**Background**
Inspection, mapping and farm crews need to carry instruments over mud, stones, kerbs and banks where wheeled carriers bog down. They want a battery-powered tracked mobile robot chassis that steers by driving its two tracks at different speeds. It goes by trailer to the site and is driven by 2.4 GHz radio or by a payload computer over CAN.

**Goals**
- Carry 120 kg of payload on the deck.
- Drive at 1.5 m/s on the flat, and turn on the spot.
- Climb a 30 degree bank fully laden, and stand on it with the power off.
- Climb a 180 mm step.
- Work for 3 hours on a charge at a mean draw of 900 W.
- Take payloads of differing footprint, fixed with M6 fasteners and fed with 48 V, 10 A and CAN.
- Stop both drives and cut the payload's supply with one latching button.

**Constraints**
- Pass a 950 mm gate. Length at most 1250 mm and height at most 600 mm, antenna included.
- At most 180 kg without payload, for the trailer's loading gear.
- At least 100 mm clear under the belly.
- IP67, outdoors, from -20 to 60 °C.
- 300 a year. The maker is a sheet-metal and machining shop. Casting and injection dies are ruled out at this volume; simple rubber moulds are possible. Fitters adjust and service the chassis with ordinary hand tools.

## Design

**What the bank and the ground ask**

1. **Load cases.** I size the drives for 320 kg, since I estimate the chassis at nearly 200 kg rather than 180. On 30 degrees each track must hold 320 × 9.81 × 0.5 / 2 = 785 N. The track's cords run 84 mm from the sprocket's axis, so that is 66 N m. Turning on the spot at a friction of 0.8, with 328 mm of track on the ground and 580 mm between tracks, takes 0.8 × 3139 × 328 / (4 × 580) = 355 N a track, or 30 N m. The bank decides. For bumps I double the weight.

**Fitting hull and drives between the tracks**

2. **Hull between the tracks.** A hull on top of them would start at 368 mm and, being 335 mm deep, end above 700 mm. The limit is 600. Between the tracks it is 376 mm wide, with its floor at 126 mm. Tracks 150 mm wide leave the gate free.

3. **Motors lengthwise, sprockets on chains.** Two 240 mm motors end to end need 480 mm; the hull is 370 mm inside. They therefore lie fore and aft on right-angle gearboxes. A gearbox directly on the sprocket's axis, 137 mm up, would reach down to 72 mm and take the belly clearance. A chain lets the gearbox sit 81 mm higher and the sprocket stand behind the hull.

**Torque from motor to track**

4. **Motor and gearbox.** A 1500 W, 1500 rpm servo motor gives 9.5 N m, 28 at peak. Through 7.5:1 and 7% of loss, the sprocket gets 66 N m rated and 195 at peak, at 200 rpm: 1.76 m/s. The gearbox is rated 220 N m against 28 × 7.5 = 210. Rated torque only balances the bank, so rolling resistance is met from the peak range. A 12 N m spring-applied brake on each motor holds 90 N m at the sprocket.

5. **Chain.** Both wheels have 18 teeth and a 45.7 mm pitch radius, so peak pull, leaving out losses, is 210 / 0.0457 = 4.6 kN, against 35 kN for a 520 O-ring chain. The track frame slides 5 mm in slots under six M10 screws to set the slack. A closed case with a drain keeps mud off.

6. **Sprocket.** A nine-toothed 6061 ring between two drums pushes the track's inner lugs. At peak, 2.3 kN on three lugs of 52 × 12 mm is 1.2 MPa. The gaps are open beside a 7 mm hoop, so mud is pushed through; nine 20 mm holes in the outer drum let it out. The inner bearing lies under the chain. There the 20 mm 42CrMo4 axle carries 4.6 kN from the chain and about 1.6 from the track: 6.2 kN × 19 mm / 785 mm³ = 150 MPa.

**Keeping the track down, and on**

7. **Sprung bogies.** Rollers fixed to the frame would leave one or two carrying a whole side on a stone. Each side has two sprung arms, each with a rocker and two rollers. Arms move 16 degrees up and 5 down; rockers move 15 each way. The front absorber has 90 N/mm and the rear one 40.

8. **Tension.** A fork carries the upper front wheels, and an M12 screw sets it from 20 mm back to 5 forward. With a screw alone, the moving arms could free 23 mm of track and let the 12 mm lugs climb out. A recoil spring therefore runs the fork up to 14 mm forward. It gives 1720 N on its stop, 860 N in each run. The fork slides on acetal blocks.

**A dry hull that sheds its heat**

9. **Welded tub.** A box screwed from panels needs a gasket at every seam. A welded tub of 3 mm S235 has no such seams: gaskets seal its lid and rear panel, lip seals and O-rings its output shafts. The running gear bolts to blind bosses. Foam 2.4 mm thick is squeezed to 1.5, down to the rivet nuts' heads, and a membrane vent evens the pressure.

10. **Heat.** The servo drives lie in thermal paste on the hull's sides, each backed by a finned extrusion outside. Two braking resistors on the stern take the energy of a descent when the pack cannot. They bear 600 W together for good, so on long banks the controller slows the robot.

11. **Battery and wiring.** A 48 V, 72 Ah pack holds 3456 Wh: 3.8 hours at 900 W, and 3.07 once aged to 80%, where 60 Ah would leave 2.6. It lies low in the nose under a strap. Cables run above the electronics tray, the resistors' leads rise behind it, and none enters the track bays. The stop button drops the contactor and the payload relay, and lets both brakes fall in.

12. **Deck.** Fixed holes would suit one footprint. Two slotted rails 230 mm apart take M6 nuts along about 800 mm, between their end caps. Three channels under the lid carry them toward the rim. With doubled payload spread over these, each sees 393 N × 64 mm = 25 N m, or 44 MPa without counting the lid.

**Making 300 a year**

- Hull, covers and plates: laser-cut and bent, so a change needs no tool. Front plate, fenders and inner side plates have their cut edges broken; inside bend radii are at least the sheet's thickness. Side plates and arms are S355, covers 5052.
- Front wheels, rollers and drums: turned from 6061, with tread and bearing seat of the front wheels in one chucking.
- Loaded bars and shafts: 42CrMo4; lighter axles C45; journals in bushes stainless. Journals and ground seats are masked from the zinc.
- Corner guards, grips and rail caps: EPDM in simple compression moulds. The guards lie tilted in theirs, which gives them draft.
- Rails and heat sinks: lengths of extruded profile, drilled.
- Bought: motors, gearboxes, drives, pack, tracks, chains, absorbers, bearings, bushes, seals and connectors.

**Assembly and service**

1. Weld the tub, test it for leaks and coat it. Fit heat sinks and resistors.
2. Lower the gear motors in; slide each output shaft in from outside, in its housing.
3. Build bogies, top roller and fork on the inner side plate, and bolt this to the hull.
4. Lay the endless chain round both its wheels and slide them in with the sprocket. Set the slack; fit guard and outer plate.
5. With the fork slack, lay the track over the sprocket and the inner front wheels. Fit the outer front wheels, tension it, then fit the sprocket cover.
6. Fit tray, drives, battery and rear panel; plug the battery in last. Close the lid, then fit the front plate, side covers, guards and skirts.

With skirt and sprocket cover off, keys reach the chain's adjustment through the outer plate and, for one screw, through a grommet's hole in the chain guard; spanners reach the tension screw.

**Check against the brief**

- Width: met, 845 mm over the skirts' dome nuts.
- Length and height: met, about 1106 and 524 mm with the antenna.
- Mass, 180 kg: missed; the estimate is nearly 200 kg. Steel hull and running gear are the places to save. Tub, side plates and the plates of bogies, forks and swing arms, about 52 kg, must change to aluminium. Half as thick again, it saves 52 × (1 - 1.5 × 2.7 / 7.85) = 25 kg; whether that thickness serves at bosses, pivots and welds must be worked out, and the weight summed again with the pack as bought. Sheet and welding will cost more.
- Belly clearance: met unladen, 122 mm under the drain screws; to be tested laden, as a payload midway between the bogies puts 294 N more on each and sinks the rear ones by about 10 mm, while one centred on the rails presses down the nose. Beside the tracks, chain cases and sprocket covers come down to about 75 mm.
- Payload, 120 kg: strength not fully shown. With a load spread along the rails, the lid's channels see 44 MPa at double weight, against about 65 where welding softens 5052. Fatigue of their welds, and the bogies' arms and axles at double weight, must be worked out before release.
- Speed: met, 1.76 m/s at rated motor speed.
- Turning on the spot: met on the flat by the 30 N m estimate, or 45 where the payload presses the nose down and 493 mm of track bears, against 66 rated; soft ground to be tested.
- Climbing 30 degrees: to be tested. It needs more than rated torque, so motor heat limits its length. How long the motors bear it in the closed hull at 60 °C is still to be calculated.
- Standing on 30 degrees: to be tested. The brakes hold, 90 N m against 66, but a tall payload can tip the robot back onto its sprockets. A greatest height for the payload's centre of gravity must be worked out for the full load on 30 degrees, and another for a lighter load on the step, which pitches the robot more steeply, each with a reserve for jolts. Beyond the pitch allowed for the load on board, a tilt sensor on the controller board stops the robot and lets it drive only back the way it came. The model that follows doesn't yet have the aluminium, these heights, the load for the step, the adapter plate for the deck or the cells for the heat, and must not be released without them.
- Step, 180 mm: missed with 120 kg by the estimate here, to be tested with less. The tracks meet it before the nose does, below the upper front wheels' axis at 214 mm. With 120 kg centred 100 mm above the rails, I estimate the common centre of gravity 350 mm up and 480 mm ahead of the sprockets' axis. It then comes over the edge of a step of about 140 mm, or 170 with the bogies pressed right in; at a higher one the robot tips back. The brief names the full load only for the bank, so the buyer must be asked whether a lighter one will do on the step. If so, it must be set; if not, the sprockets must move further back.
- Three hours: to be tested. A new, warm pack gives 3.8 hours by calculation. Aged to 80%, it needs 2700 / (0.8 × 48) = 70.3 Ah and has 72, which leaves almost nothing for the cold, so a heater in the pack runs from the charger before a cold start. Whether cells fit for the heat give 72 Ah within 27 kg, and how long a warmed pack lasts at -20 °C, is to be checked.
- Payload fixing: met lengthwise, with M6 slots. Across the deck it is missed: the rails stay 230 mm apart, so a payload of another width needs an adapter plate. The model has none yet, and one must be added.
- Payload supply and CAN: met, with a 20 A socket behind a 15 A fuse.
- Radio and CAN control: met, by a receiver and the payload bus.
- Stop button: met, by the circuit in 11.
- IP67: to be tested.
- -20 to 60 °C: missed at the hot end, the rest to be tested. Above about 50 °C the controller cuts power to spare the pack. Its cells must be of a kind that gives full power at 60 °C plus the closed hull's own warming, which is to be measured.
- 300 a year without casting or injection dies: met.
- Hand tools: met, but changing a track means taking off two outer wheels a side, as its lugs cannot pass them.

design.py (build123d, millimetres) builds the pieces and their assembly, and ends with product, the parts list, where each made piece names the folder of its shop programs. Its other words: bodies: what moves as one, the first standing still; joins: how the copies of a body hold; joints: a tree, each at 0 in the pose drawn; stops: copies that meet at the end of a range; loops: pins that close a linkage; couples: gears, screws, belts and cables; rolls: how it runs on the floor; springs: their two ends; cables: drawn only; order: each copy with the way it comes from, and how far; show: about six seconds of the product at work; along: threaded on before the wire is fixed; carries: the load of its use; yearly: how many are made in a year; spec: the ratings, loads, sizes and flows of such a product; drives: what moves each axis; tools: tool points with their payload; tolerances: datums, sizes and fits that matter, by piece. Part 1 of 4:

FILE: design.py
import math
from collections import defaultdict

from build123d import *

# Tracked robot chassis. x points forward, z up. On each side, v counts outward from the middle of the track.

# Stock
THIN, WALL, PLATE = 2, 3, 5  # covers, hull, running gear
GASKET, GASKET_GAP = 2.4, 1.5  # closed-cell EPDM foam, free and squeezed
EDGE, EDGE_BREAK = 0.5, 0.3  # lead-in on turned edges; break on the cut edges of sheet
PITCH = {3: 0.5, 4: 0.7, 5: 0.8, 6: 1, 8: 1.25, 10: 1.5, 12: 1.75}
CLEAR = {3: 3.4, 4: 4.5, 5: 5.5, 6: 6.6, 8: 9, 10: 11, 12: 13}
CORE = {3: 2.5, 4: 3.3, 5: 4.2, 6: 5, 8: 6.8, 10: 8.5, 12: 10.2}
SUNK_HEAD = 2.24  # ISO 10642 head, in thread diameters
CLINCH_NUT = (5.4, 0.9, 7.9, 2)  # M4: shank and body, diameter and height
BLIND_NUT = (11, 7.5)  # the closed M4 clinch nut: its height and the depth of its thread
RIVET_HEAD, RIVET_BODY, RIVET_LONG, RIVET_THREAD = (10, GASKET_GAP), 7, 16, (5.5, 14)  # closed M5 rivet nut; a cover seats on its head


def polar(origin, length, angle):
    return (origin[0] + length * math.cos(math.radians(angle)), origin[1] + length * math.sin(math.radians(angle)))


def bearing_of(a, b):
    """The direction from a to b, in degrees."""
    return math.degrees(math.atan2(b[1] - a[1], b[0] - a[0]))


def height_on(point, angle, x):
    """The height at x of the line through point."""
    return point[1] + (x - point[0]) * math.tan(math.radians(angle))


# Hull
HULL_Y, FLOOR_Z, LID_Z = 188, 126, 461
INSIDE_Y = HULL_Y - WALL
RIM_Z = LID_Z - WALL - GASKET_GAP
TUB_Z = RIM_Z - WALL
NOSE_X, CHIN_Z, BOW_X, STERN_X = 525, 357, 378, -348
STERN_SLOPE, STERN_LENGTH, STERN_SEAM = 104, 188, 40
BEAK, TAIL_SLOPE = (-420, 321), 60
STERN, BOW, CHIN = (STERN_X, FLOOR_Z), (BOW_X, FLOOR_Z), (NOSE_X, CHIN_Z)
WAIST = polar(STERN, STERN_LENGTH, STERN_SLOPE)
TAIL_LENGTH = (TUB_Z - BEAK[1]) / math.sin(math.radians(TAIL_SLOPE))
TAIL_TOP = polar(BEAK, TAIL_LENGTH, TAIL_SLOPE)
NOSE_SLOPE = bearing_of(BOW, CHIN)
RIM_Y, RIM_EARS, HATCH_X, HATCH_Y = 207, (-322, 492), (-319, 500), 165
LID_X, LID_PAIR_Y = (-344, 524), 36  # the pairs of screws at its ends and in its middle
LID_SCREWS = [(x, y) for x in range(-310, 501, 135) for y in (-179, 179)] + [(x, y) for x in (-333, 514) for y in (-LID_PAIR_Y, LID_PAIR_Y)]
BOSS_D, BOSS_HIGH, BOSS_SHANK, BOSS_LENGTH = 26, 9, 18, 29  # blind, so that the hull stays tight
BOSSES = [(-314, 185), (-160, 272), (-165, 172), (60, 275), (105, 165), (185, 175)]  # the first holds the sprocket's leg
POST_XS, POST_WIDE, POST_NOTCH = (-143, 80), 20, 5  # upright ribs that stiffen each side beside its bosses
EYE_Y, EYE_UP = 150, 165
NOSE_SCREW_YS, NOSE_SCREW_Z, NOSE_PLATE_Z, NOSE_SCREW_UP, NOSE_PLATE_UP = [69 * (k - 2.5) for k in range(6)], 436, 446, 26, 12
DRAINS, DRAIN_RING = [(-282, -160), (-282, 160)], 1
RIB_WIDE, RIB_HIGH, TRAY_RIBS, FLOOR_RIB_X, RIB_Z = 36, 20, (-312, 110), 20, 335
TRAY_RIB_HIGH, TRAY_RIB_EAR, BEND_RELIEF = 36, (30, 54), 4  # the front rib is a web with an ear at each end, so that the motors pass it
PANEL_SIZE, PANEL_WINDOW = (134, 366), (86, 328)
PANEL_SCREWS = [(w, y) for w in (-57, 57) for y in (-172, -57, 57, 172)]

# Shoulders, guards, grips and rails
SHOULDER_Y, SHOULDER_KNEE, SHOULDER_EDGE_Y, SHOULDER_X = 238, 437, 211, (-340, 510)
SHOULDER_Z = RIM_Z + THIN
SHOULDER_SLOPE = bearing_of((SHOULDER_EDGE_Y, SHOULDER_Z), (SHOULDER_Y, SHOULDER_KNEE))
SHOULDER_SCREWS, SHOULDER_LAP = [(x, 199) for x in range(-295, 466, 190)], 4  # it reaches this far below the fender
GUARD_WALL, GUARD_X, GUARD_Z, GUARD_NOTCH, GUARD_BEVEL = 3, (496, 532), 340, (513, 353), (18, 25)
REAR_GUARD_X, REAR_GUARD_FACE, REAR_GUARD_BEVEL = -327, 8, (14, 30)
FRONT_GUARD_SCREWS, REAR_GUARD_SCREWS = [(503, 413), (503, 379)], [(-351, 406), (-371, 371)]
GUARD_TOP_SCREWS = (503, -333)  # on the slant of the shoulder, front and rear
GUARD_SLEEVE, GUARD_HOLE = 7, 6.8  # each screw of a guard seats on a sleeve that the rubber grips
GRIP_XS, GRIP_LENGTH, GRIP_THICK, GRIP_Z, GRIP_Y, GRIP_FOOT, GRIP_FOOT_Y = (-127, 331), 161, 14, 460, (219, 248), 137, (213, 229)
GRIP_CORE, GRIP_THREAD, GRIP_SCREW_PITCH, GRIP_SCREW_DOWN = (120, 8, 12), 8, 100, 10.5  # a bar moulded into each grip takes two screws from behind the shoulder
RAIL_Y, RAIL_X, RAIL_WIDE, RAIL_HIGH, RAIL_FLOOR = 115, (-316, 511), 30, 12, 3
RAIL_MOUTH, RAIL_ROOM, RAIL_LIP = 8.2, 16.5, 2.2  # slot 8, for M6 hammer nuts, and for slide-in nuts once an end cap is pulled off
RAIL_SCREW_HEAD = 8  # DIN 7991 M4: it passes the slot's mouth and lies flush with its floor
RAIL_CAP, RAIL_PLUG, RAIL_END_SCREW, RUBBER_GRIP = 10, 12, 20, 0.3  # a pushed-on rubber cap is this much tight
RAIL_SCREWS = [RAIL_X[0] + RAIL_END_SCREW + k * (RAIL_X[1] - RAIL_X[0] - 2 * RAIL_END_SCREW) / 4 for k in range(5)]
LID_RIBS, LID_RIB_HALF = RAIL_SCREWS[1:-1], 160
LID_PLUGS = [(RAIL_SCREWS[2], y) for y in (-LID_PAIR_Y, LID_PAIR_Y)]  # two screws blank the threads for a sensor's foot

# Skirts
SKIRT_Y, FENDER_Y, FENDER_TIP_Y = 410.5, 239, 366
FENDER_PEAK, FENDER_RADIUS, FENDER_FRONT, FENDER_REAR = (-115, 420), 150, -8.4, 19
FENDER_X, SKIRT_X, FENDER_SWEEP = (-410, 494), (-359, 441), 8
SKIRT_FOOT = [(-314, 175, 38), (-133, 129.5, 60), (269, 129.5, 36)]
SLOT_X, SLOT_PITCH, SLOT_WIDE, SLOT_Z, SLOT_LEAN, SLOT_FOOT, SLOT_FOOT_SLOPE = 154, 61, 18, 301.5, 50.5, (220.5, 212), -15
SKIRT_STUDS = [(98, 221), (-28, 266), (-88, 196)]
STUD_D, STUD_THREAD = 14, 8.4
TRIM_WALL, TRIM_DEEP = 1.5, 7.5
BRACKET_XS, BRACKET_Z, BRACKET_ARM, BUFFER = (-310, 345), 346.8, 14, (7, 3, 7)  # under each fender; the buffer's width, crown and legs

# Track and the wheels that it runs on: x, z and radius
TRACK_Y, TRACK_WIDE, BELT, LUG_HIGH, TRACK_LINKS, LUG_X = 290, 150, 11, 13, 38, -2
LUG, TREAD_BLOCK = (16, 9), (30, 24, 44)  # foot and top along the track, width
CORD_DEPTH, GUIDE, GUIDE_HIGH = 7, (26, 14, 52), 12  # the inner lugs guide the track and drive it
ROLLER_R, ROLLER_HALF, ROLLER_WAIST, WHEEL_GAP = 35, 54, 42, 27.5  # the last roller rises past the chain's guard
ROLLER_Z = LUG_HIGH + BELT + ROLLER_R
ROLLER_RINGS, ROLLER_BORE, ROLLER_SHOULDER, ROLLER_SEAT = ((50, 1.5), (41, 3)), 25, 27, 41
BOGIE_X, ROCKER_REACH, ROCKER_Z, ROLLER_REACH = -37, 112, 76, 52
SPROCKET, SPROCKET_R = (-435, 137), 77
FRONT_WHEEL, FRONT_WHEEL_R = (292, 92), 62.5
IDLER, IDLER_R = (390, 214), 69
TOP_ROLLER = (-105, 309)
TRACK_WHEELS = [(*SPROCKET, SPROCKET_R), (BOGIE_X - ROCKER_REACH - ROLLER_REACH, ROLLER_Z, ROLLER_R),
                (BOGIE_X + ROCKER_REACH + ROLLER_REACH, ROLLER_Z, ROLLER_R), (*FRONT_WHEEL, FRONT_WHEEL_R), (*IDLER, IDLER_R), (*TOP_ROLLER, ROLLER_R)]

# Ball bearings: bore, outside, width. Circlips to DIN 471: groove, ring thickness, ring width
WHEEL_BEARING, SPROCKET_BEARING, SHAFT_BEARING = (15, 32, 9), (20, 47, 14), (30, 55, 13)  # 6002, 6204, 6006
HUB_BEARING, DRIVEN_BEARING, NOSE_BEARING = (15, 35, 15.9), (20, 47, 20.6), (30, 55, 19)  # double-row 3202, 3204, 3006
CIRCLIPS = {15: (14.3, 1, 2.2), 16: (15.2, 1, 2.2), 20: (19, 1.2, 2.6), 30: (28.6, 1.5, 3.5)}
END_PLAY, PIVOT_PLAY, RUN = 0.2, 0.3, 0.05  # beside a circlip, beside a plate, and off a journal's diameter
SEAT_FIT, SHAFT_FIT = 0.02, 0.01  # interference of a bearing in aluminium (N6), and in or on steel (M6, k5); shoulders and clips hold it endwise
JOURNAL_FIT, BORE_FIT = 0.01, 0.02  # clearance of a fixed axle in its bearing (g6), and of a shaft or dowel in a bore that it slides into

# Track frame: two side plates on spigoted cross bars
SPAN, BAR_D, SPIGOT, SPIGOT_HOLE, SPIGOT_LONG, BAR_THREAD = 88, 20, 12, 12.3, 4.5, 18
AXLE_SPIGOT, AXLE_HOLE = 10, 10.3  # on the rollers' axles, which leaves them a shoulder for their M6 screws
TAKE_UP, PLATE_WASHER = (-1, 4), 2  # the frame slides along its leg, in slots under its screws, to set the chain's slack
LOBE, LOBE_R, KEEL_Z, KEEL_HALF, FRAME_FOOT = (-184, 134), 15, 110, 10, 132
BUMP_STOP_D = 30.5  # the screw in each plate's lobe holds a peg, on which the rear bogie arm ends its travel
REAR_BAR = (-160, 146)  # above the rear bogie's highest place
LEG_SLOPE, LEG_HALF = 21.5, 36
COVER_HALF, COVER_ENDS, COVER_SCREWS, COVER_GAP = 56, (-17, 215), (44, 89, 205), 7
FRAME_WINDOWS = [[(-140, 150), (-85, 150), (-120, 200), (-140, 200)], [(-135, 222), (-55, 222), (-75, 280), (-135, 270)], [(205, 165), (276, 225), (265, 250), (200, 257), (200, 205)]]
INNER_WINDOWS = [[(10, 155), (80, 155), (75, 215), (35, 265), (-5, 265), (-20, 200)], [(125, 150), (165, 150), (160, 200), (122, 200)]]
# With skirt and sprocket cover off, keys reach the frame's six screws and the chain guard's two through the outer plate, and spanners the tension screw and its lock nut.
OUTER_WINDOWS = [[(-220, 170), (-150, 160), (-150, 288), (-220, 255)], [(-340, 165), (-265, 176), (-265, 238), (-340, 194)],
                 [(10, 155), (86, 155), (86, 281), (-5, 287), (-20, 200)], INNER_WINDOWS[1]]
KEY_HOLE = 16
HANGING_HOLE = (175, 235)  # the inner plate is screwed down by it to have its edges broken, and hangs by it to be coated

# Bogies
ARM_PIVOT, ARM_THICK, ARM_WIDE, ARM_SLOT, ARM_SLOT_ENDS, ARM_SWING = (21, 149), 6, 40, 14, (32, 25), 16  # the pivot counts from BOGIE_X
ARM_LEVER, ARM_LEVER_ANGLE, ARM_LEVER_WIDE, ARM_HUB_D, ARM_HUB_BODY = 79, 30, 28, 30, 32
ARM_DROOP = 5  # from ride height down to the absorber's stop
ROCKER_V, ROCKER_END, ROCKER_TOP, ROCKER_ARCH, ROCKER_SWING = 60, 15, 27, 8, 15
ROCKER_WINDOW = [(17, -14), (38, -16), (20, -2)]
ROCKER_PIN_D, STOP_D, STOP_UP, CUP_D, CUP_THICK = 12, 10, 16, 24, 3
PIN_THREAD, KEEPER_WIDE, EYE_WASHER = 16, 16, (8.4, 24, 2)  # the pins pass through the arm's plates; keepers and washers hold them endwise
ARM_BUSH, ROCKER_BUSH, FORK_BUSH = (20, 23, 16.5, 30), (12, 14, 7, 20), (20, 23, 11.5, 30)  # bore, outside, length, flange
ARM_V = ROCKER_V + PLATE + (ROCKER_BUSH[1] - ROCKER_BUSH[0]) / 2 + PIVOT_PLAY
ARM_HUB_HALF = SPAN - (ARM_BUSH[1] - ARM_BUSH[0]) / 2 - PIVOT_PLAY

# Coil-over absorbers, as they stand under the unladen robot
SHOCK_LENGTH, SHOCK_STROKE, SHOCK_EYE, SHOCK_EYE_WIDE, SHOCK_EYE_WALL, SHOCK_V, SHOCK_PISTON = 135, 22, 16, 20, 5, 22, 62
ANCHOR_EYE, ANCHOR_COLLAR, EYE_SPACER_BORE = 20, 24, 16.2
SPRING_D, SPRING_LENGTH = 40, 92
# Wire, free length and rate. The bogies' springs carry their share of the weight and of the track's tension, 810 and 440 N; the swing arm's holds it against 1290 N of track pull.
COIL_OVERS = {"Absorber": (7, 101, 90), "Rear absorber": (6, 103, 40), "Swing absorber": (7, 106, 90)}
SPRING_START = (SHOCK_LENGTH - SPRING_LENGTH) / 2
ARM_EYE = polar(ARM_PIVOT, ARM_LEVER, ARM_LEVER_ANGLE)
ANCHOR = (BOGIE_X, ARM_EYE[1] + math.sqrt(SHOCK_LENGTH**2 - ARM_EYE[0] ** 2))
SHOCK_DROOP = math.dist((0, ANCHOR[1]), polar(ARM_PIVOT, ARM_LEVER, ARM_LEVER_ANGLE - ARM_DROOP)) - SHOCK_LENGTH

# Front wheels, swing arm and tension fork
WHEEL_V, WHEEL_RIM, WHEEL_WEB, WHEEL_BOSS_D, WHEEL_BOSS_V, WHEEL_SEAT, WHEEL_BORE = (28, 65), 9.5, (34, 42), 56, 61, 37, 30
CAP_THICK, CAP_SCREW_R, CAP_ANGLES = 4, 23, {-1: (14, 19), 1: (76, 24)}
WHEEL_WASHER, CAP_RECESS = (8.4, 21, 4), 1.5  # a DIN 7349 washer clamps each bearing to its axle
SWING_V, SWING_HALF, SWING_SQUARE, SWING_SQUARE_AT, SWING_TRAVEL = 21.5, 28, 9, (329, 166), 11
SWING_SLOPE = bearing_of(FRONT_WHEEL, IDLER)
SWING_EYE = polar(FRONT_WHEEL, 42, SWING_SLOPE)
FORK_EYE = polar(SWING_EYE, SHOCK_LENGTH, SWING_SLOPE + 90)
FORK_V = SWING_V - (FORK_BUSH[1] - FORK_BUSH[0]) / 2 - PIVOT_PLAY - PLATE
FORK_Z, FORK_BARS, FORK_HALF, FORK_TRAVEL, FORK_NUT_X = 245, (139, 290), 28, (-20, 5), 91
FORK_COLLAR, FORK_FLAT, TENSION_SCREW, THIN_NUT = 30, 11, 220, 6
# The fork slides on four acetal blocks that are pressed on its bars; their flanges guide it sideways, and spacers hold them to the bars' collars.
BLOCK, BLOCK_FLANGE, BLOCK_CORNER, BLOCK_PLAY, BLOCK_FIT, FORK_SPACER_D = (30, 26, 5.5), (34, 4), 3, 0.2, 0.05, 24
BLOCK_V = FORK_V + PLATE + BLOCK_PLAY - BLOCK[2]
RECOIL = 14  # a spring runs the fork this far forward, which takes up the 23 mm of track that the arms can free
# The spring gives 1720 N on its stop, which sets the track to 860 N. With the swing arm folded it gives 1100 N: 570 at most for the blocks' friction, and 260 in each run of the track.
# Its coils bear 770 MPa on the stop and 340 run out; it is shot peened.
RECOIL_WIRE, RECOIL_D, RECOIL_COILS, RECOIL_FREE, RECOIL_LENGTH = 5.6, 28, 13, 125, 100
RECOIL_SLEEVE, RECOIL_FLANGE, SCREW_BORE = 16, 3, 12.2
FORK_SLOT = (BLOCK[0] + FORK_TRAVEL[1] - FORK_TRAVEL[0] + RECOIL, BLOCK[1] + BLOCK_PLAY)

# Sprocket and chain drive
SPROCKET_TEETH, RING_BORE, RING_THREAD = 9, 110, 19
GAP_MOUTH, GAP_FLOOR, GAP_DEEP, GAP_CORNER = 29, 19, 13, 5.5  # between its teeth, for the track's lugs
# The lugs push mud through the gaps' floors, on both sides of a hoop; it leaves by the free gaps and by the outer drum, and a tube keeps it from the bearings.
RELIEF_WIDE, HOOP_WIDE, OUTLET_D, OUTLET_R, DIRT_TUBE = 22, 7, 20, 40, (37, 45)
DRUM_V, DRUM_SCREW_R = 56, 64
DRUM_WEB_V, DRUM_SEAT_V, DRUM_ROOM, DRUM_BORE, DRUM_SPIGOT = 36, 39, 102, 40, 4
CHAIN_PITCH, CHAIN_ROLLER, CHAIN_INSIDE, CHAIN_PLATE, CHAIN_HIGH, CHAIN_PIN, CHAIN_SEAL = 15.875, 10.16, 6.35, 2, 15, (5.2, 19), 1  # 520 with O-rings
CHAIN_LINKS, CHAIN_TEETH, CHAIN_V, TOOTH_WIDE, CHAIN_WHEEL_D = 46, 18, -76.5, 5.9, 97.5
CHAIN_R = CHAIN_PITCH / 2 / math.sin(math.pi / CHAIN_TEETH)
CHAIN_SEAT, CHAIN_FLARE = 0.505 * CHAIN_ROLLER + 0.05, 20 + 45 / CHAIN_TEETH  # tooth gap of ISO 606
CHAIN_CENTRES = (CHAIN_LINKS - CHAIN_TEETH) * CHAIN_PITCH / 2
OUTPUT = polar(SPROCKET, CHAIN_CENTRES, LEG_SLOPE)
DRIVEN_HUB, DRIVEN_SCREW_R, DRIVER_HUB, DRIVER_LONG = 70, 29.5, 52, 36
DRIVEN_PILOT, DRIVEN_THREAD, DOWEL = 5, 14, (6, 24)  # two dowels carry the torque into the drum
DRIVEN_SEAT_V = TOOTH_WIDE / 2 - CHAIN_V - DRIVEN_BEARING[2]  # the inner bearing lies under the chain
SHAFT_WASHER = 3
CASE_R, CASE_DEEP, CASE_LAND, CASE_DRAIN, CASE_GAP = 56.5, 30, 2.5, 8, 1.5  # the chain's case: a rim on the inner plate, closed by the guard and the drum
CASE_LONG = CHAIN_CENTRES + TAKE_UP[1]
CASE_BOW = (10, 5)  # its lower and upper side bow out at these angles, and leave the chain 13 mm to sag and 8 to whip; it is set to sag 4
CHAIN_GUARD_POSTS, CHAIN_GUARD_START, CHAIN_GUARD_SKEW, CHAIN_GUARD_EAR = (109, 298), 53, -3, 8
GROMMET_HOLE, GROMMET_BORE, GROMMET_FLANGE, GROMMET_SKIN = 25, 19, (31, 2), 0.8  # two blind grommets plug the guard

# Output shaft in its housing; lengths count outward from the hull's side
HOUSING_FLANGE, HOUSING_NOSE, HOUSING_BODY, HOUSING_SCREW_R, HOUSING_BORE = (124, 8), (66, 15), (70, -49), 50, 49
HOUSING_SEATS, SEAL, O_RING, O_GROOVE = (-32, -14), (35, 55, 7), (114, 2), (2.8, 1.5)
SHAFT_END, SHAFT_END_D, SHAFT_KEY_AT = -100, 25, -76
KEY, KEY_SEAT, KEY_TOP = (8, 7, 32), 4, 3.3  # DIN 6885 A 8 x 7 x 32
DRIVER_AT = TRACK_Y + CHAIN_V - TOOTH_WIDE / 2 - HULL_Y

# Gearbox and motor
MOTOR_Y, GEARBOX, GEARBOX_REACH, GEAR_RATIO = 83, 110, 110, 7.5
MOTOR_RATED, MOTOR_PEAK, DRIVE_EFFICIENCY = 9.5, 28, 0.93  # N m, and what gearbox and chain pass on
MOTOR_FRAME, MOTOR_LONG, MOTOR_SPIGOT, MOTOR_SCREW_R, MOTOR_FLANGE, MOTOR_SHAFT = 130, 240, 110, 72.5, 13, (28, 55)
# Each motor's sockets and plugs: from the flange, thread, its pitch, and the plug's length
MOTOR_PLUGS = {"Power plug": (120, 26, 1.5, 58), "Brake plug": (162, 16, 1, 50), "Encoder plug": (198, 18, 1, 50)}
MOTOR_PLUG_HIGH, PLUG_THREAD = 20, 10
MOTOR_X = OUTPUT[0] + GEARBOX_REACH
MOTOR_PAD = 6

# Battery and electrics
BATTERY, BATTERY_X, BATTERY_PAD, BATTERY_HANDLES = (240, 270, 260), 251, 4, (-45, 45)
# The socket faces up at the pack's far end. The plug is pulled straight up, and folds back over the tray on its two looped leads, clear of the pack.
BATTERY_SOCKET, BATTERY_SOCKET_X, BATTERY_PLUG, BATTERY_TONGUE, BATTERY_POLES = (36, 64, 8), 90, (45, 60, 24), (16, 52, 20), 15
BATTERY_TRAY_WIDE, BATTERY_LIP, STRAP_WIDE, STRAP_FOOT, STRAP_STUD_Y, STUD_HOLE = 326, 25, 40, 163, 153, 8
STRAP_PAD, STRAP_GAP = 6, 4  # foam, free and squeezed
BATTERY_Z = FLOOR_Z + WALL + THIN + BATTERY_PAD
TRAY_X, TRAY_Y, TRAY_Z, TRAY_LIP = (-324, 128), 158, RIB_Z + WALL, 20
TRAY_SCREWS = [(x, y) for x in TRAY_RIBS for y in (-140, 140)]
TRAY_WINDOW, TRAY_WINDOW_AT = (124, 68), (38, 91)  # over each motor; its plugs stand up through it, where a hand reaches them
BOARD, BOARD_CORNER, BOARD_AT, BOARD_HOLES, BOARD_THICK, STANDOFF = (100, 90), 3, (-252, -98), (90, 80), 1.6, (4.2, 10)
BOARD_PLUGS = {**{name: (11 * k, 37) for k, name in enumerate(("supply", "stop", "left brake", "right brake", "payload relay", "precharge relay", "contactor"), -3)},
               "service": (-28, -37), "payload": (-10, -37), "radio": (4, -37), "drives": (19, -37), "bus": (32, -37)}
UNIT_FOOT, UNIT_EAR, POST_HIGH = 3, 12, 8
# Units on the tray: body size, screw rows, terminals on top (x, y, diameter), places
UNITS = {
    "Contactor": ((56, 54, 58), (0,), {"in": (14, 0, 10), "out": (-14, 0, 10), "coil": (-14, -18, 6)}, [(-60, -27)]),
    "Main fuse": ((76, 30, 24), (0,), {"in": (25, 0, 10), "out": (-25, 0, 10)}, [(52, -BATTERY_POLES)]),
    "Drive fuses": ((60, 50, 26), (0,), {"in": (20, 12, 10), "right": (-4, -14, 8), "left": (-4, 14, 8), "spare": (-22, 0, 7)}, [(-50, 28)]),
    "Minus bar": ((76, 24, 18), (0,), {"battery": (27, 0, 10), "left": (9, 0, 8), "right": (-9, 0, 8), "block": (-27, 0, 10)}, [(48, BATTERY_POLES)]),
    "Precharge resistor": ((50, 20, 16), (0,), {"in": (-18, 0, 5), "out": (18, 0, 5)}, [(-140, 43)]),
    "Fuse block": ((64, 44, 28), (0,), {"plus": (22, -11, 10), "minus": (22, 11, 10), "control": (-18, -15, 7), "payload": (-18, -5, 7), "charge": (-18, 5, 7),
                                        "precharge": (-18, 15, 7)}, [(-150, -27)]),
    "Relay": ((40, 28, 28), (0,), {"in": (13, -7, 6), "out": (-13, -7, 6), "coil": (0, 8, 6)}, [(-136, 14), (-256, -34)]),
    "Charge diode": ((40, 24, 14), (0,), {"in": (-12, 0, 7), "out": (12, 0, 7)}, [(-256, 2)]),
    "Converter": ((70, 56, 26), (0,), {"in": (-20, -12, 8), "spare": (-20, 12, 8), "out": (22, 0, 8)}, [(-250, 52)]),
    "Radio receiver": ((46, 30, 14), (0,), {"antenna": (-14, 0, 6), "signal": (14, 0, 6)}, [(-250, 112)]),
}
# Units that shed their heat through the hull, on weld studs and in thermal paste: body size, stud rows, sockets in the face (x, y, diameter)
WALL_UNITS = {
    "Servo drive": ((150, 76, 40), (-25, 25), {"motor": (-55, 0, 14), "plus": (25, 0, 8), "minus": (45, 0, 8), "encoder": (65, 0, 10),
                                               "resistor": (-62, 25, 10), "service": (-62, -25, 8), "can in": (-40, 25, 8), "can out": (-40, -25, 8)}),
    "Brake resistor": ((215, 60, 30), (0,), {}),
}
WALL_EAR, DRIVE_AT, RESISTOR_UP, RESISTOR_LEAD = 20, (-31, 397), {-1: 80, 1: 145}, 20  # the drives on the hull's sides, the resistors up its stern
# A heat sink backs each drive from outside, under the shoulder, where the track fans it.
SINK_LONG, SINK_Z, SINK_BASE, SINK_HIGH, SINK_FIN, SINK_FINS, SINK_STUDS = 400, 409, 3, 25, 2, (10, 20, 30), (-165, -55, 55, 165)
# Rear panel: thread, its pitch, and places (up the slope, across)
FITTINGS = {
    "Stop button": (22, 1.5, [(0, 0)]), "Power switch": (22, 1.5, [(0, -62)]), "Voltmeter": (22, 1.5, [(0, 66)]),
    "Payload socket": (20, 1.5, [(-12, -104)]), "Charging socket": (20, 1.5, [(-12, -142)]),
    "Service socket": (12, 1, [(-22, 110), (-22, 145)]), "Vent": (12, 1, [(28, -122)]), "Antenna": (12, 1, [(22, 150)]),
}
SEAL_WASHER, SEAL_GAP = 1, 0.8  # under each fitting, free and squeezed
METER_BEZEL, SOCKET_HIGH, CAP_GRIP = 36, 10, 1  # a socket's cap is this much tight
FITTING_SEAT = GASKET_GAP + THIN + SEAL_GAP
ANTENNA = [(22, 18), (13, 36), (10, 66), (2, 101), (9, 155), (2, 221), (3, 229)]  # diameter, up to this length


# Outlines

def outline(points):
    """A flat face through the corners (x, y) or (x, y, radius)."""
    edges, ends = [], []
    for before, corner, after in zip(points[-1:] + points[:-1], points, points[1:] + points[:1]):
        here = Vector(*corner[:2])
        if len(corner) < 3 or not corner[2]:
            ends.append((here, here))
            continue
        a, b = (Vector(*before[:2]) - here).normalized(), (Vector(*after[:2]) - here).normalized()
        half = math.acos(a.dot(b)) / 2
        leg, crown = corner[2] / math.tan(half), corner[2] / math.sin(half) - corner[2]
        ends.append((here + a * leg, here + b * leg))
        edges.append(Edge.make_three_point_arc(here + a * leg, here + (a + b).normalized() * crown, here + b * leg))
    edges += [Edge.make_line(a[1], b[0]) for a, b in zip(ends, ends[1:] + ends[:1]) if (a[1] - b[0]).length > 1e-6]
    face = Face(Wire(edges))
    return face if face.normal_at().Z > 0 else -face


def section(points):
    """Half the section of a turned piece in the XZ plane, through (diameter, z) or (diameter, z, chamfer)."""
    corners = []
    for before, corner, after in zip(points[-1:] + points[:-1], points, points[1:] + points[:1]):
        here = Vector(corner[0] / 2, corner[1])
        sides = [here + (Vector(p[0] / 2, p[1]) - here).normalized() * corner[2] for p in (before, after)] if len(corner) > 2 else [here]
        corners += [(p.X, p.Y) for p in sides]
    return Plane.XZ * outline(corners)


def both_ends(half, other=None):
    """The section of a piece from its upper half, and from its lower one if that differs."""
    return half + [(p[0], -p[1], *p[2:]) for p in reversed(other or half)]


def beside(line, gap):
    """The open line moved to its left by gap."""
    ways = [bearing_of(a, b) for a, b in zip(line, line[1:])]
    turns = [(b - a + 180) % 360 - 180 for a, b in zip(ways[:1] + ways, ways + ways[-1:])]
    return [polar(p, gap / math.cos(math.radians(turn / 2)), way + 90 + turn / 2) for p, way, turn in zip(line, ways[:1] + ways, turns)]


def folded(line, thickness, radius):
    """The section of a bent sheet that lies to the left of the line, with this inside radius."""
    lefts = [(bearing_of(b, c) - bearing_of(a, b)) % 360 < 180 for a, b, c in zip(line, line[1:], line[2:])]
    near = [0, *(radius + thickness * left for left in lefts), 0]
    far = [0, *(radius + thickness * (not left) for left in lefts), 0]
    return outline([(*p, r) for p, r in zip(line, near)] + [(*p, r) for p, r in zip(beside(line, thickness), far)][::-1])


def wraps(wheels):
    """For each wheel (x, y, radius) of an anticlockwise band: the angles at which the band meets and leaves it."""
    leaves = [bearing_of(a, b) - math.degrees(math.acos((a[2] - b[2]) / math.dist(a[:2], b[:2]))) for a, b in zip(wheels, wheels[1:] + wheels[:1])]
    return [(on, on + (off - on) % 360) for on, off in zip(leaves[-1:] + leaves[:-1], leaves)]


def band(wheels, grow=0):
    """The face inside a band round the wheels."""
    arcs = [[polar(w, w[2] + grow, a) for a in (on, (on + off) / 2, off)] for w, (on, off) in zip(wheels, wraps(wheels))]
    runs = [Edge.make_line(a[2], b[0]) for a, b in zip(arcs, arcs[1:] + arcs[:1])]
    return Face(Wire([edge for arc, run in zip(arcs, runs) for edge in (Edge.make_three_point_arc(*arc), run)]))


def tapped(d, depth):
    """A blind tapped hole down from z = 0, with its lead-in and the drill's point."""
    floor = -depth - 2 * PITCH[d]
    half = [(0, 0), (d + 0.6, 0), (d, -0.3), (d, -depth), (CORE[d], -depth), (CORE[d], floor), (0, floor - CORE[d] / 2 / math.tan(math.radians(70)))]
    return Solid.revolve(section(half), 360, Axis.Z)


def end_holes(d, half, depth):
    """Taps both ends of the bar that is being built."""
    with Locations(Pos(0, 0, half), Pos(0, 0, -half) * Rot(180, 0, 0)):
        add(tapped(d, depth), mode=Mode.SUBTRACT)


def groove(d, z):
    """The corners of a circlip's groove, from z upward, in a shaft of about d."""
    floor, thick, _ = CIRCLIPS[round(d)]
    return [(d, z), (floor, z), (floor, z + thick + 0.1), (d, z + thick + 0.1)]


def spigot(d, half, end=SPIGOT):
    """The corners of a bar's end that enters a plate."""
    return [(d, half, EDGE), (end, half), (end, half + SPIGOT_LONG, EDGE), (0, half + SPIGOT_LONG)]


def holes(places, d):
    """Round holes in the sketch that is being built."""
    with Locations(*places):
        Circle(d / 2, mode=Mode.SUBTRACT)


def cut_edges(sheet):
    """Where the two faces of a bent sheet meet its outline."""
    rim = [face for face in sheet.faces() if 2 * face.area / face.outer_wire().length < WALL and len(face.edges()) > 3]
    edges = [edge for face in rim for edge in face.edges()]
    return [edge for edge in edges if edges.count(edge) == 1]


def drill(places, d, depth=WALL):
    """Holes through a sheet of the piece that is being built, along each place's z."""
    with Locations(*places):
        Cylinder(d / 2, 2 * depth + 2, mode=Mode.SUBTRACT)


def on_slope(origin, angle, along, y=0, out=0):
    """A place on a face that rises from origin (x, z) at angle: x up the slope, z to the slope's left."""
    x, z = polar(polar(origin, along, angle), out, angle + 90)
    return Pos(x, y, z) * Rot(0, -angle, 0)


def on_shoulder(x, down, out=0):
    """A place on the slant of the left shoulder, z outward."""
    y, z = polar(polar((SHOULDER_EDGE_Y, SHOULDER_Z), down, SHOULDER_SLOPE), out, SHOULDER_SLOPE + 90)
    return Pos(x, y, z) * Rot(SHOULDER_SLOPE, 0, 0)


def on_panel(w, y, out=0):
    return on_slope(BEAK, TAIL_SLOPE, TAIL_LENGTH / 2 + w, y, out)


def nose_screw_places(out=0):
    return [on_slope(CHIN, 90, NOSE_SCREW_Z - CHIN_Z, y, -out) * Rot(180, 0, 0) for y in NOSE_SCREW_YS], \
           [on_slope(BOW, NOSE_SLOPE, NOSE_SCREW_UP, y, -out) * Rot(180, 0, 0) for y in NOSE_SCREW_YS]


def fender_z(x):
    return height_on(FENDER_PEAK, FENDER_FRONT if x > FENDER_PEAK[0] else FENDER_REAR, x)


def along_leg(length, across=0):
    return polar(polar(SPROCKET, length, LEG_SLOPE), across, LEG_SLOPE + 90)


def unit_data(name):
    """A unit's size, screw rows and terminals, and the length and the holes of its ears."""
    return (*WALL_UNITS[name], WALL_EAR, STUD_HOLE) if name in WALL_UNITS else (*UNITS[name][:3], UNIT_EAR, CLEAR[4] + 0.3)


def unit_screws(name):
    """The screw holes of a unit, about its own middle."""
    size, rows, _, ear, _ = unit_data(name)
    return [(s * (size[0] + ear) / 2, y) for s in (-1, 1) for y in rows]


def board_screws():
    return [(sx * BOARD_HOLES[0] / 2, sy * BOARD_HOLES[1] / 2) for sx in (-1, 1) for sy in (-1, 1)]


# The track's course

def track_course():
    """Each wheel's wrap and the run after it, measured along the cords: (wheel, meets, leaves, wrap length, run length)."""
    course = []
    for wheel, after, (on, off) in zip(TRACK_WHEELS, TRACK_WHEELS[1:] + TRACK_WHEELS[:1], wraps(TRACK_WHEELS)):
        course.append((wheel, on, off, math.radians(off - on) * (wheel[2] + CORD_DEPTH), math.dist(polar(wheel, wheel[2], off), polar(after, after[2], off))))
    return course


COURSE = track_course()
TRACK_PITCH = sum(c[3] + c[4] for c in COURSE) / TRACK_LINKS
FIRST_LUG = (sum(COURSE[0][3:]) + COURSE[1][3] + LUG_X - TRACK_WHEELS[1][0]) % TRACK_PITCH


def on_track(links):
    """The point of the track's inner face so many links from the first lug, and the way outward."""
    left = (FIRST_LUG + links * TRACK_PITCH) % (TRACK_LINKS * TRACK_PITCH)
    for wheel, on, off, wrap, run in COURSE:
        if left <= wrap:
            angle = on + (off - on) * left / wrap
            return polar(wheel, wheel[2], angle), angle
        if left <= wrap + run:
            return polar(polar(wheel, wheel[2], off), left - wrap, off + 90), off
        left -= wrap + run


TOOTH_ANGLE = on_track(1.5)[1]
CHAIN_START = (TOOTH_ANGLE - LEG_SLOPE - 90) * CHAIN_TEETH / 360 % 1
DRIVER_ANGLE = LEG_SLOPE + 90 + (CHAIN_START + CHAIN_CENTRES / CHAIN_PITCH) * 360 / CHAIN_TEETH


# Hull: a welded steel tub

def make_hull_side():
    bend = 2 * WALL
    with BuildPart() as side:
        with BuildSketch():
            add(outline([(NOSE_X, TUB_Z), TAIL_TOP, (*BEAK, bend), (*WAIST, WALL), (*STERN, bend), (*BOW, bend), (*CHIN, bend)]))
            holes(BOSSES, BOSS_SHANK + 0.3)
            holes([OUTPUT], HOUSING_BODY[0] + 0.4)
            holes([polar(OUTPUT, HOUSING_SCREW_R, 60 * k) for k in range(6)], CLEAR[8])
        extrude(amount=WALL / 2, both=True)
    return side.part


def make_belly():
    with BuildPart() as belly:
        with BuildSketch(Plane.XZ):
            add(folded([polar(STERN, STERN_SEAM, STERN_SLOPE), STERN, BOW, CHIN, (NOSE_X, TUB_Z)], WALL, WALL))
        extrude(amount=INSIDE_Y, both=True)
        drill([place for row in nose_screw_places() for place in row], RIVET_BODY)
        drill([Pos(x, y, FLOOR_Z) for x, y in DRAINS], CLEAR[5])
    return belly.part


def make_tail_plate():
    with BuildPart() as tail:
        with BuildSketch(Plane.XZ):
            add(folded([TAIL_TOP, BEAK, WAIST, polar(STERN, STERN_SEAM, STERN_SLOPE)], WALL, WALL))
        extrude(amount=INSIDE_Y, both=True)
        with BuildSketch(on_panel(0, 0)):
            RectangleRounded(*PANEL_WINDOW, 8)
        extrude(amount=-WALL, mode=Mode.SUBTRACT)
        drill([on_panel(w, y) for w, y in PANEL_SCREWS], RIVET_BODY)
        drill([on_slope(STERN, STERN_SLOPE, EYE_UP, y) for y in (-EYE_Y, EYE_Y)], BOSS_SHANK + 0.3)
    return tail.part


def hatch():
    return outline([(x, y, 10) for x, y in [(HATCH_X[0], -HATCH_Y), (HATCH_X[1], -HATCH_Y), (HATCH_X[1], HATCH_Y), (HATCH_X[0], HATCH_Y)]])


def make_rim():
    left = [(NOSE_X, HULL_Y), (RIM_EARS[1], HULL_Y, 3), (RIM_EARS[1], RIM_Y, 3), (RIM_EARS[0], RIM_Y, 3), (RIM_EARS[0], HULL_Y, 3), (TAIL_TOP[0], HULL_Y)]
    with BuildPart() as rim:
        with BuildSketch():
            add(outline(left + [(p[0], -p[1], *p[2:]) for p in reversed(left)]))
            add(hatch(), mode=Mode.SUBTRACT)
            holes(LID_SCREWS, RIVET_BODY)
            holes([(x, s * y) for x, y in SHOULDER_SCREWS for s in (-1, 1)], CLEAR[5])
        extrude(amount=WALL)
    return rim.part


def make_hull_post():
    """x runs outward to the hull's side, y up; its corners clear the tub's seams."""
    low, inner = FLOOR_Z + WALL, INSIDE_Y - POST_WIDE
    with BuildPart() as post:
        with BuildSketch():
            add(outline([(inner, low), (INSIDE_Y - POST_NOTCH, low), (INSIDE_Y, low + POST_NOTCH), (INSIDE_Y, TUB_Z - POST_NOTCH), (INSIDE_Y - POST_NOTCH, TUB_Z), (inner, TUB_Z)]))
        extrude(amount=PLATE / 2, both=True)
    return post.part


def make_fender_bracket():
    """x runs outward, y up. It backs the shoulder, and its arm carries the fender's inner edge."""
    back, foot = SHOULDER_Y - THIN - 1, BRACKET_Z - BRACKET_ARM
    with BuildPart() as bracket:
        with BuildSketch():
            add(outline([(HULL_Y, TUB_Z), (HULL_Y, foot), (back, foot, 10), (TRACK_Y, foot + 5, 3), (TRACK_Y, BRACKET_Z, 1), (back, BRACKET_Z, 2), (back, BRACKET_Z + 25, 10), (RIM_Y, TUB_Z)]))
        extrude(amount=WALL / 2, both=True)
    return bracket.part


def make_hull_boss():
    low = BOSS_HIGH - BOSS_LENGTH
    with BuildPart() as boss:
        revolve(section([(0, low), (BOSS_SHANK, low, EDGE), (BOSS_SHANK, 0), (BOSS_D, 0), (BOSS_D, BOSS_HIGH, EDGE), (0, BOSS_HIGH)]), Axis.Z)
        with Locations((0, 0, BOSS_HIGH)):
            add(tapped(10, 20), mode=Mode.SUBTRACT)
    return boss.part


def make_cross_rib():
    half = RIB_WIDE / 2
    with BuildPart() as rib:
        with BuildSketch(Plane.XZ):
            add(folded([(half, -RIB_HIGH), (half, 0), (-half, 0), (-half, -RIB_HIGH)], WALL, WALL))
        extrude(amount=INSIDE_Y, both=True)
        drill([Pos(0, y, 0) for x, y in TRAY_SCREWS[:2]], CLEAR[5])
    return rib.part


def make_tray_rib():
    """An upright web that ties the hull's sides ahead of the motors; the tray lies on its edge and is screwed to its ears."""
    face, low, between = TRAY_X[1], RIB_Z - TRAY_RIB_HIGH, INSIDE_Y - TRAY_RIB_EAR[1]
    with BuildPart() as rib:
        with BuildSketch(Plane.XZ):
            add(folded([(face, low), (face, RIB_Z), (face - TRAY_RIB_EAR[0], RIB_Z)], WALL, WALL))
        extrude(amount=INSIDE_Y, both=True)
        with Locations((face, 0, RIB_Z - 3 * WALL)):
            Box(TRAY_RIB_EAR[0], 2 * between, 3 * WALL, align=(Align.MAX, Align.CENTER, Align.MIN), mode=Mode.SUBTRACT)
            Box(WALL, 2 * (between - BEND_RELIEF), 3 * WALL, align=(Align.MAX, Align.CENTER, Align.MIN))
        drill([Pos(x, y, RIB_Z) for x, y in TRAY_SCREWS[2:]], CLEAR[5])
    return rib.part


def make_battery_tray():
    half = BATTERY[0] / 2 + THIN + 0.5
    with BuildPart() as tray:
        with BuildSketch(Plane.XZ):
            add(folded([(-half, BATTERY_LIP), (-half, 0), (half, 0), (half, BATTERY_LIP)], THIN, THIN))
        extrude(amount=BATTERY_TRAY_WIDE / 2, both=True)
    return tray.part


def make_battery_pad():
    with BuildPart() as pad:
        with BuildSketch():
            RectangleRounded(BATTERY[0] - 8, BATTERY[1], 6)
        extrude(amount=BATTERY_PAD)
    return pad.part


def make_battery_strap():
    side, top = BATTERY[1] / 2 + THIN, BATTERY_PAD + BATTERY[2] + STRAP_GAP
    with BuildPart() as strap:
        with BuildSketch(Plane.YZ):
            add(folded([(-STRAP_FOOT, 0), (-side, 0), (-side, top), (side, top), (side, 0), (STRAP_FOOT, 0)], THIN, THIN))
        extrude(amount=STRAP_WIDE / 2, both=True)
        drill([Pos(0, y, 0) for y in (-STRAP_STUD_Y, STRAP_STUD_Y)], STUD_HOLE)
    return strap.part


def make_strap_pad():
    with BuildPart() as pad:
        with BuildSketch():
            RectangleRounded(STRAP_WIDE - 4, BATTERY[1] - 50, 4)
        extrude(amount=STRAP_PAD)
    return pad.part


def make_motor_pad():
    with BuildPart() as pad:
        with BuildSketch():
            RectangleRounded(RIB_WIDE - 4 * WALL, 2 * MOTOR_Y + MOTOR_FRAME / 2, 4)
        extrude(amount=MOTOR_PAD)
    return pad.part


def make_electronics_tray():
    with BuildPart() as tray:
        with BuildSketch(Plane.YZ.offset(TRAY_X[0])):
            add(folded([(-TRAY_Y, TRAY_LIP), (-TRAY_Y, 0), (TRAY_Y, 0), (TRAY_Y, TRAY_LIP)], WALL, WALL))
        extrude(amount=TRAY_X[1] - TRAY_X[0])
        with BuildSketch():
            with Locations(*TRAY_SCREWS):
                Circle((CLEAR[5] + 1) / 2)
            with Locations(*[(TRAY_WINDOW_AT[0], s * TRAY_WINDOW_AT[1]) for s in (-1, 1)]):
                RectangleRounded(*TRAY_WINDOW, 12)
            with Locations(*[(x + u, y + w) for name in UNITS for x, y in UNITS[name][3] for u, w in unit_screws(name)]):
                Circle(CLINCH_NUT[0] / 2)
            with Locations(*[(BOARD_AT[0] + u, BOARD_AT[1] + w) for u, w in board_screws()]):
                Circle(STANDOFF[0] / 2)
        extrude(amount=WALL, mode=Mode.SUBTRACT)
    return tray.part


def sink_section():
    """Three fins on each side of a lane for the nuts."""
    half = [corner for y in SINK_FINS for corner in ((y - SINK_FIN / 2, SINK_BASE), (y - SINK_FIN / 2, SINK_HIGH), (y + SINK_FIN / 2, SINK_HIGH), (y + SINK_FIN / 2, SINK_BASE))]
    half[-1] = (half[-1][0], 0)
    return outline([(y, z, 0.5) for y, z in half] + [(-y, z, 0.5) for y, z in reversed(half)])


def make_heat_sink():
    with BuildPart() as sink:
        with BuildSketch(Plane.YZ):
            add(sink_section())
        extrude(amount=SINK_LONG / 2, both=True)
        drill([(x, 0, 0) for x in SINK_STUDS], STUD_HOLE)
    return sink.part


def make_controller_board():
    with BuildPart() as board:
        with BuildSketch():
            RectangleRounded(*BOARD, BOARD_CORNER)
            holes(board_screws(), 3.2)
        extrude(amount=BOARD_THICK)
    return board.part


# Lid, panels and covers

def make_lid():
    with BuildPart() as lid:
        with BuildSketch():
            with Locations((sum(LID_X) / 2, 0)):
                RectangleRounded(LID_X[1] - LID_X[0], 2 * HULL_Y, 4)
            holes(LID_SCREWS, CLEAR[5] + 0.5)
            holes([(x, y) for x in RAIL_SCREWS for y in (-RAIL_Y, RAIL_Y)] + LID_PLUGS, CLINCH_NUT[0])
        extrude(amount=WALL)
    return lid.part


def make_lid_rib():
    half = RIB_WIDE / 2
    with BuildPart() as rib:
        with BuildSketch(Plane.XZ):
            add(folded([(-half, 0), (-half, -RIB_HIGH), (half, -RIB_HIGH), (half, 0)], WALL, WALL))
        extrude(amount=LID_RIB_HALF, both=True)
    return rib.part


def make_lid_gasket():
    with BuildPart() as gasket:
        with BuildSketch():
            with Locations((sum(LID_X) / 2, 0)):
                RectangleRounded(LID_X[1] - LID_X[0], 2 * HULL_Y, 4)
            add(hatch(), mode=Mode.SUBTRACT)
            holes(LID_SCREWS, RIVET_HEAD[0] + 0.5)
        extrude(amount=GASKET / 2, both=True)
    return gasket.part


def make_rear_panel():
    with BuildPart() as panel:
        with BuildSketch():
            RectangleRounded(*PANEL_SIZE, 6)
            holes(PANEL_SCREWS, CLEAR[5] + 0.5)
            for thread, pitch, places in FITTINGS.values():
                holes(places, thread + 0.3)
        extrude(amount=THIN)
    return panel.part


def make_panel_gasket():
    with BuildPart() as gasket:
        with BuildSketch():
            RectangleRounded(*PANEL_SIZE, 6)
            RectangleRounded(*PANEL_WINDOW, 8, mode=Mode.SUBTRACT)
            holes(PANEL_SCREWS, RIVET_HEAD[0] + 0.5)
        extrude(amount=GASKET / 2, both=True)
    return gasket.part


def make_front_plate(brushed=True):
    with BuildPart() as plate:
        with BuildSketch(Plane.XZ):
            add(folded(beside([(NOSE_X, NOSE_PLATE_Z), CHIN, polar(BOW, NOSE_PLATE_UP, NOSE_SLOPE)], RIVET_HEAD[1]), THIN, 2 * WALL))
        extrude(amount=HULL_Y, both=True)
        if brushed:
            chamfer(cut_edges(plate), EDGE_BREAK)
        drill([place for row in nose_screw_places(RIVET_HEAD[1]) for place in row], CLEAR[6])
    return plate.part


def shoulder_line(grow=0, low=GUARD_Z - 20):
    """The outside of the left shoulder, seen from the front."""
    return beside([(HULL_Y + 1, SHOULDER_Z), (SHOULDER_EDGE_Y, SHOULDER_Z), (SHOULDER_Y, SHOULDER_KNEE), (SHOULDER_Y, low)], grow)


def guard_screw_places(front, out=0):
    places = [Pos(x, SHOULDER_Y + out, z) * Rot(-90, 0, 0) for x, z in (FRONT_GUARD_SCREWS if front else REAR_GUARD_SCREWS)]
    return places + [on_shoulder(GUARD_TOP_SCREWS[not front], 16, out)]


def grip_screw_places(x, out=0):
    return [on_shoulder(x + s * GRIP_SCREW_PITCH / 2, GRIP_SCREW_DOWN, out) for s in (-1, 1)]

def make_left_shoulder():
    lap, (rear, front) = SHOULDER_LAP, SHOULDER_X
    knee = (rear - 6, SHOULDER_KNEE - 7)
    heel = polar(knee, -108, TAIL_SLOPE)
    with BuildPart() as shoulder:
        with BuildSketch(Plane.YZ):
            add(folded(shoulder_line()[::-1], THIN, THIN))
        extrude(amount=front, both=True)
        with BuildSketch(Plane.XZ):
            add(outline([(rear, LID_Z), (rear, knee[1], 1), (*knee, 2), (*heel, 3), (heel[0] + 8, fender_z(heel[0] + 8) - lap, 3), (FENDER_PEAK[0], FENDER_PEAK[1] - lap, FENDER_RADIUS),
                         (front, fender_z(front) - 2, 3), (front, LID_Z)]))
        extrude(amount=-SHOULDER_Y, mode=Mode.INTERSECT)
        drill([Pos(x, y, SHOULDER_Z) for x, y in SHOULDER_SCREWS], CLEAR[5] + 0.5, THIN)
        drill(guard_screw_places(True) + guard_screw_places(False), CLINCH_NUT[0], THIN)
        drill([place for x in GRIP_XS for place in grip_screw_places(x)], CLEAR[4], THIN)
    return shoulder.part


def make_right_shoulder():
    return mirror(make_left_shoulder(), Plane.XZ)


def shoulder_section(grow):
    """What the left shoulder covers, grown by so much, as a face in the YZ plane."""
    line = shoulder_line(grow, 0)
    return Plane.YZ * outline(line + [(line[0][0], 0)])


def front_corner(wall=0):
    """The hull's left front corner, out to the guard's face less this wall."""
    face, side = GUARD_X[1], SHOULDER_Y + GUARD_WALL
    plan = beside([(face, HULL_Y), (face, side - GUARD_BEVEL[1]), (face - GUARD_BEVEL[0], side)], wall)
    with BuildPart() as corner:
        extrude(shoulder_section(GUARD_WALL - wall), amount=face, dir=(1, 0, 0))
        extrude(outline([(0, HULL_Y), *plan, (0, side)]), amount=2 * LID_Z, mode=Mode.INTERSECT)
    return corner.part


def make_left_front_guard():
    (back, face), (notch_x, notch_z) = GUARD_X, GUARD_NOTCH
    with BuildPart() as guard:
        with BuildSketch(Plane.XZ):
            Polygon((back, notch_z), (notch_x, notch_z), (notch_x, GUARD_Z), (face, GUARD_Z), (face, 2 * LID_Z), (back, 2 * LID_Z), align=None)
        extrude(amount=-2 * SHOULDER_Y)
        add(front_corner(), mode=Mode.INTERSECT)
        add(front_corner(GUARD_WALL), mode=Mode.SUBTRACT)
        drill(guard_screw_places(True), GUARD_HOLE)
    return guard.part


def make_right_front_guard():
    return mirror(make_left_front_guard(), Plane.XZ)


def rear_corner(wall=0):
    """The hull's left rear corner, out to the guard's face less this wall."""
    side, slope = SHOULDER_Y + GUARD_WALL, Plane(on_slope(BEAK, TAIL_SLOPE, -150))
    across = Plane(slope.origin, x_dir=(0, 1, 0), z_dir=slope.x_dir)  # x across the robot, y out of the tail
    plan = beside([(HULL_Y, REAR_GUARD_FACE), (side - REAR_GUARD_BEVEL[1], REAR_GUARD_FACE), (side, REAR_GUARD_FACE - REAR_GUARD_BEVEL[0])], -wall)
    with BuildPart() as corner:
        extrude(shoulder_section(GUARD_WALL - wall), amount=600, dir=(-1, 0, 0))
        extrude(across * outline([*plan, (side, -200), (HULL_Y, -200)]), amount=500, dir=across.z_dir, mode=Mode.INTERSECT)
    return corner.part


def make_left_rear_guard():
    knee = (REAR_GUARD_X, SHOULDER_KNEE)
    heel = polar(knee, (GUARD_Z - knee[1]) / math.sin(math.radians(TAIL_SLOPE)), TAIL_SLOPE)
    with BuildPart() as guard:
        with BuildSketch(Plane.XZ):
            Polygon(heel, knee, (knee[0], 2 * LID_Z), (2 * knee[0], GUARD_Z), align=None)
        extrude(amount=-2 * SHOULDER_Y)
        add(rear_corner(), mode=Mode.INTERSECT)
        add(rear_corner(GUARD_WALL), mode=Mode.SUBTRACT)
        drill(guard_screw_places(False), GUARD_HOLE)
    return guard.part


def make_right_rear_guard():
    return mirror(make_left_rear_guard(), Plane.XZ)


def grip_core_blank():
    with BuildPart() as bar:
        Box(*GRIP_CORE, align=(Align.CENTER, Align.CENTER, Align.MIN))
    return bar.part


def make_grip_core():
    with BuildPart() as core:
        add(grip_core_blank())
        with Locations(*[Pos(s * GRIP_SCREW_PITCH / 2, 0, 0) * Rot(180, 0, 0) for s in (-1, 1)]):
            add(tapped(4, GRIP_THREAD), mode=Mode.SUBTRACT)
    return core.part


def make_grip():
    """A rubber strip on the shoulder's edge; the robot is not lifted by it."""
    with BuildPart() as grip:
        with BuildSketch(Plane.XZ.offset(-GRIP_Y[0])):
            with Locations((0, GRIP_Z)):
                SlotOverall(GRIP_LENGTH, GRIP_THICK)
        extrude(amount=GRIP_Y[0] - GRIP_Y[1])
        fillet(grip.edges().group_by(Axis.Y)[-1] + grip.edges().group_by(Axis.Y)[0], 3)
        with BuildSketch(Plane.XY.offset(GRIP_Z + 2)):
            with Locations((0, sum(GRIP_FOOT_Y) / 2)):
                RectangleRounded(GRIP_FOOT, GRIP_FOOT_Y[1] - GRIP_FOOT_Y[0], 3)
        extrude(amount=-2 * GRIP_THICK)
        split(bisect_by=Plane(on_shoulder(0, 0)))
        add(on_shoulder(0, GRIP_SCREW_DOWN) * grip_core_blank(), mode=Mode.SUBTRACT)
    return grip.part


def rail_section():
    mouth, room, neck = RAIL_MOUTH / 2, RAIL_ROOM / 2, RAIL_HIGH - RAIL_LIP
    half = [(RAIL_WIDE / 2, 0), (RAIL_WIDE / 2, RAIL_HIGH - 1), (RAIL_WIDE / 2 - 1, RAIL_HIGH), (mouth, RAIL_HIGH), (mouth, neck), (room, neck), (room, RAIL_FLOOR)]
    return outline([(*p, 0.5) for p in half] + [(-p[0], p[1], 0.5) for p in reversed(half)])


def make_rail():
    with BuildPart() as rail:
        with BuildSketch(Plane.YZ.offset(RAIL_X[0])):
            add(rail_section())
        extrude(amount=RAIL_X[1] - RAIL_X[0])
        with Locations(*[(x, 0, RAIL_FLOOR) for x in RAIL_SCREWS]):
            CounterSinkHole(CLEAR[4] / 2, RAIL_SCREW_HEAD / 2, RAIL_FLOOR, 90)
    return rail.part


def make_rail_cap():
    with BuildPart() as cap:
        with BuildSketch(Plane.XZ):
            add(outline([(0, 0), (RAIL_CAP + 2, 0), (RAIL_CAP - 2, RAIL_HIGH, 2), (0, RAIL_HIGH)]))
        extrude(amount=RAIL_WIDE / 2 + 1, both=True)
        with Locations((0, 0, RAIL_FLOOR)):
            Box(RAIL_PLUG, RAIL_ROOM + RUBBER_GRIP, RAIL_HIGH - RAIL_LIP - RAIL_FLOOR, align=(Align.MAX, Align.CENTER, Align.MIN))
        chamfer(cap.edges().filter_by(Axis.X).filter_by(lambda edge: edge.center().X < 0), 0.5)
    return cap.part


def fender_line(xs, down=0):
    """The top of the fender from front to rear, lowered by down."""
    return beside([(xs[1], fender_z(xs[1])), FENDER_PEAK, (xs[0], fender_z(xs[0]))], down)


def skirt_edge():
    """The skirt's free edge, from its rear corner down and round to the front one."""
    front, _, rear = fender_line(SKIRT_X, THIN)
    return [rear, *SKIRT_FOOT, front]


def make_skirt():
    with BuildPart() as skirt:
        with BuildSketch():
            add(outline([*skirt_edge(), (*fender_line(SKIRT_X, THIN)[1], FENDER_RADIUS - THIN)]))
            for k in range(3):
                tops = [SLOT_X + k * SLOT_PITCH + x for x in (SLOT_WIDE, 0)]
                rises = [math.tan(math.radians(a)) for a in (SLOT_LEAN, SLOT_FOOT_SLOPE)]
                feet = [x - (SLOT_Z - height_on(SLOT_FOOT, SLOT_FOOT_SLOPE, x)) / (rises[0] - rises[1]) for x in reversed(tops)]
                add(outline([(x, SLOT_Z, 1.5) for x in tops] + [(x, height_on(SLOT_FOOT, SLOT_FOOT_SLOPE, x), 1.5) for x in feet]), mode=Mode.SUBTRACT)
            holes(SKIRT_STUDS, CLEAR[6] + 0.4)
        extrude(amount=THIN / 2, both=True)
    return skirt.part


def fender_ends():
    """For each end of the left fender: its plane (x toward the end, z up or down) and its edge from the skirt inward."""
    ends = []
    for k, angle, sweep in ((0, FENDER_REAR + 180, 0), (1, FENDER_FRONT, FENDER_SWEEP)):
        corner, tip = [abs((xs[k] - FENDER_PEAK[0]) / math.cos(math.radians(angle))) for xs in (SKIRT_X, FENDER_X)]
        middle = on_slope(FENDER_PEAK, angle, 0, 0, THIN / 2 * (-1 if k else 1))
        ends.append((Plane(middle), [(corner, SKIRT_Y), (tip, FENDER_TIP_Y), (tip - sweep, FENDER_Y)]))
    return ends


def make_left_fender(brushed=True):
    with BuildPart() as fender:
        with BuildSketch(Plane.XZ.offset(-FENDER_Y)):
            add(folded(fender_line((FENDER_X[0] - 5, FENDER_X[1] + 5)), THIN, FENDER_RADIUS - THIN))
        extrude(amount=FENDER_Y - SKIRT_Y)
        for plane, (corner, tip, root) in fender_ends():
            with BuildSketch(plane):
                add(outline([corner, (*tip, 10), root, (tip[0] + 20, FENDER_Y), (tip[0] + 20, SKIRT_Y)]))
            extrude(amount=THIN, both=True, mode=Mode.SUBTRACT)
        if brushed:
            chamfer(cut_edges(fender), EDGE_BREAK)
    return fender.part


def make_right_fender(brushed=True):
    return mirror(make_left_fender(brushed), Plane.XZ)
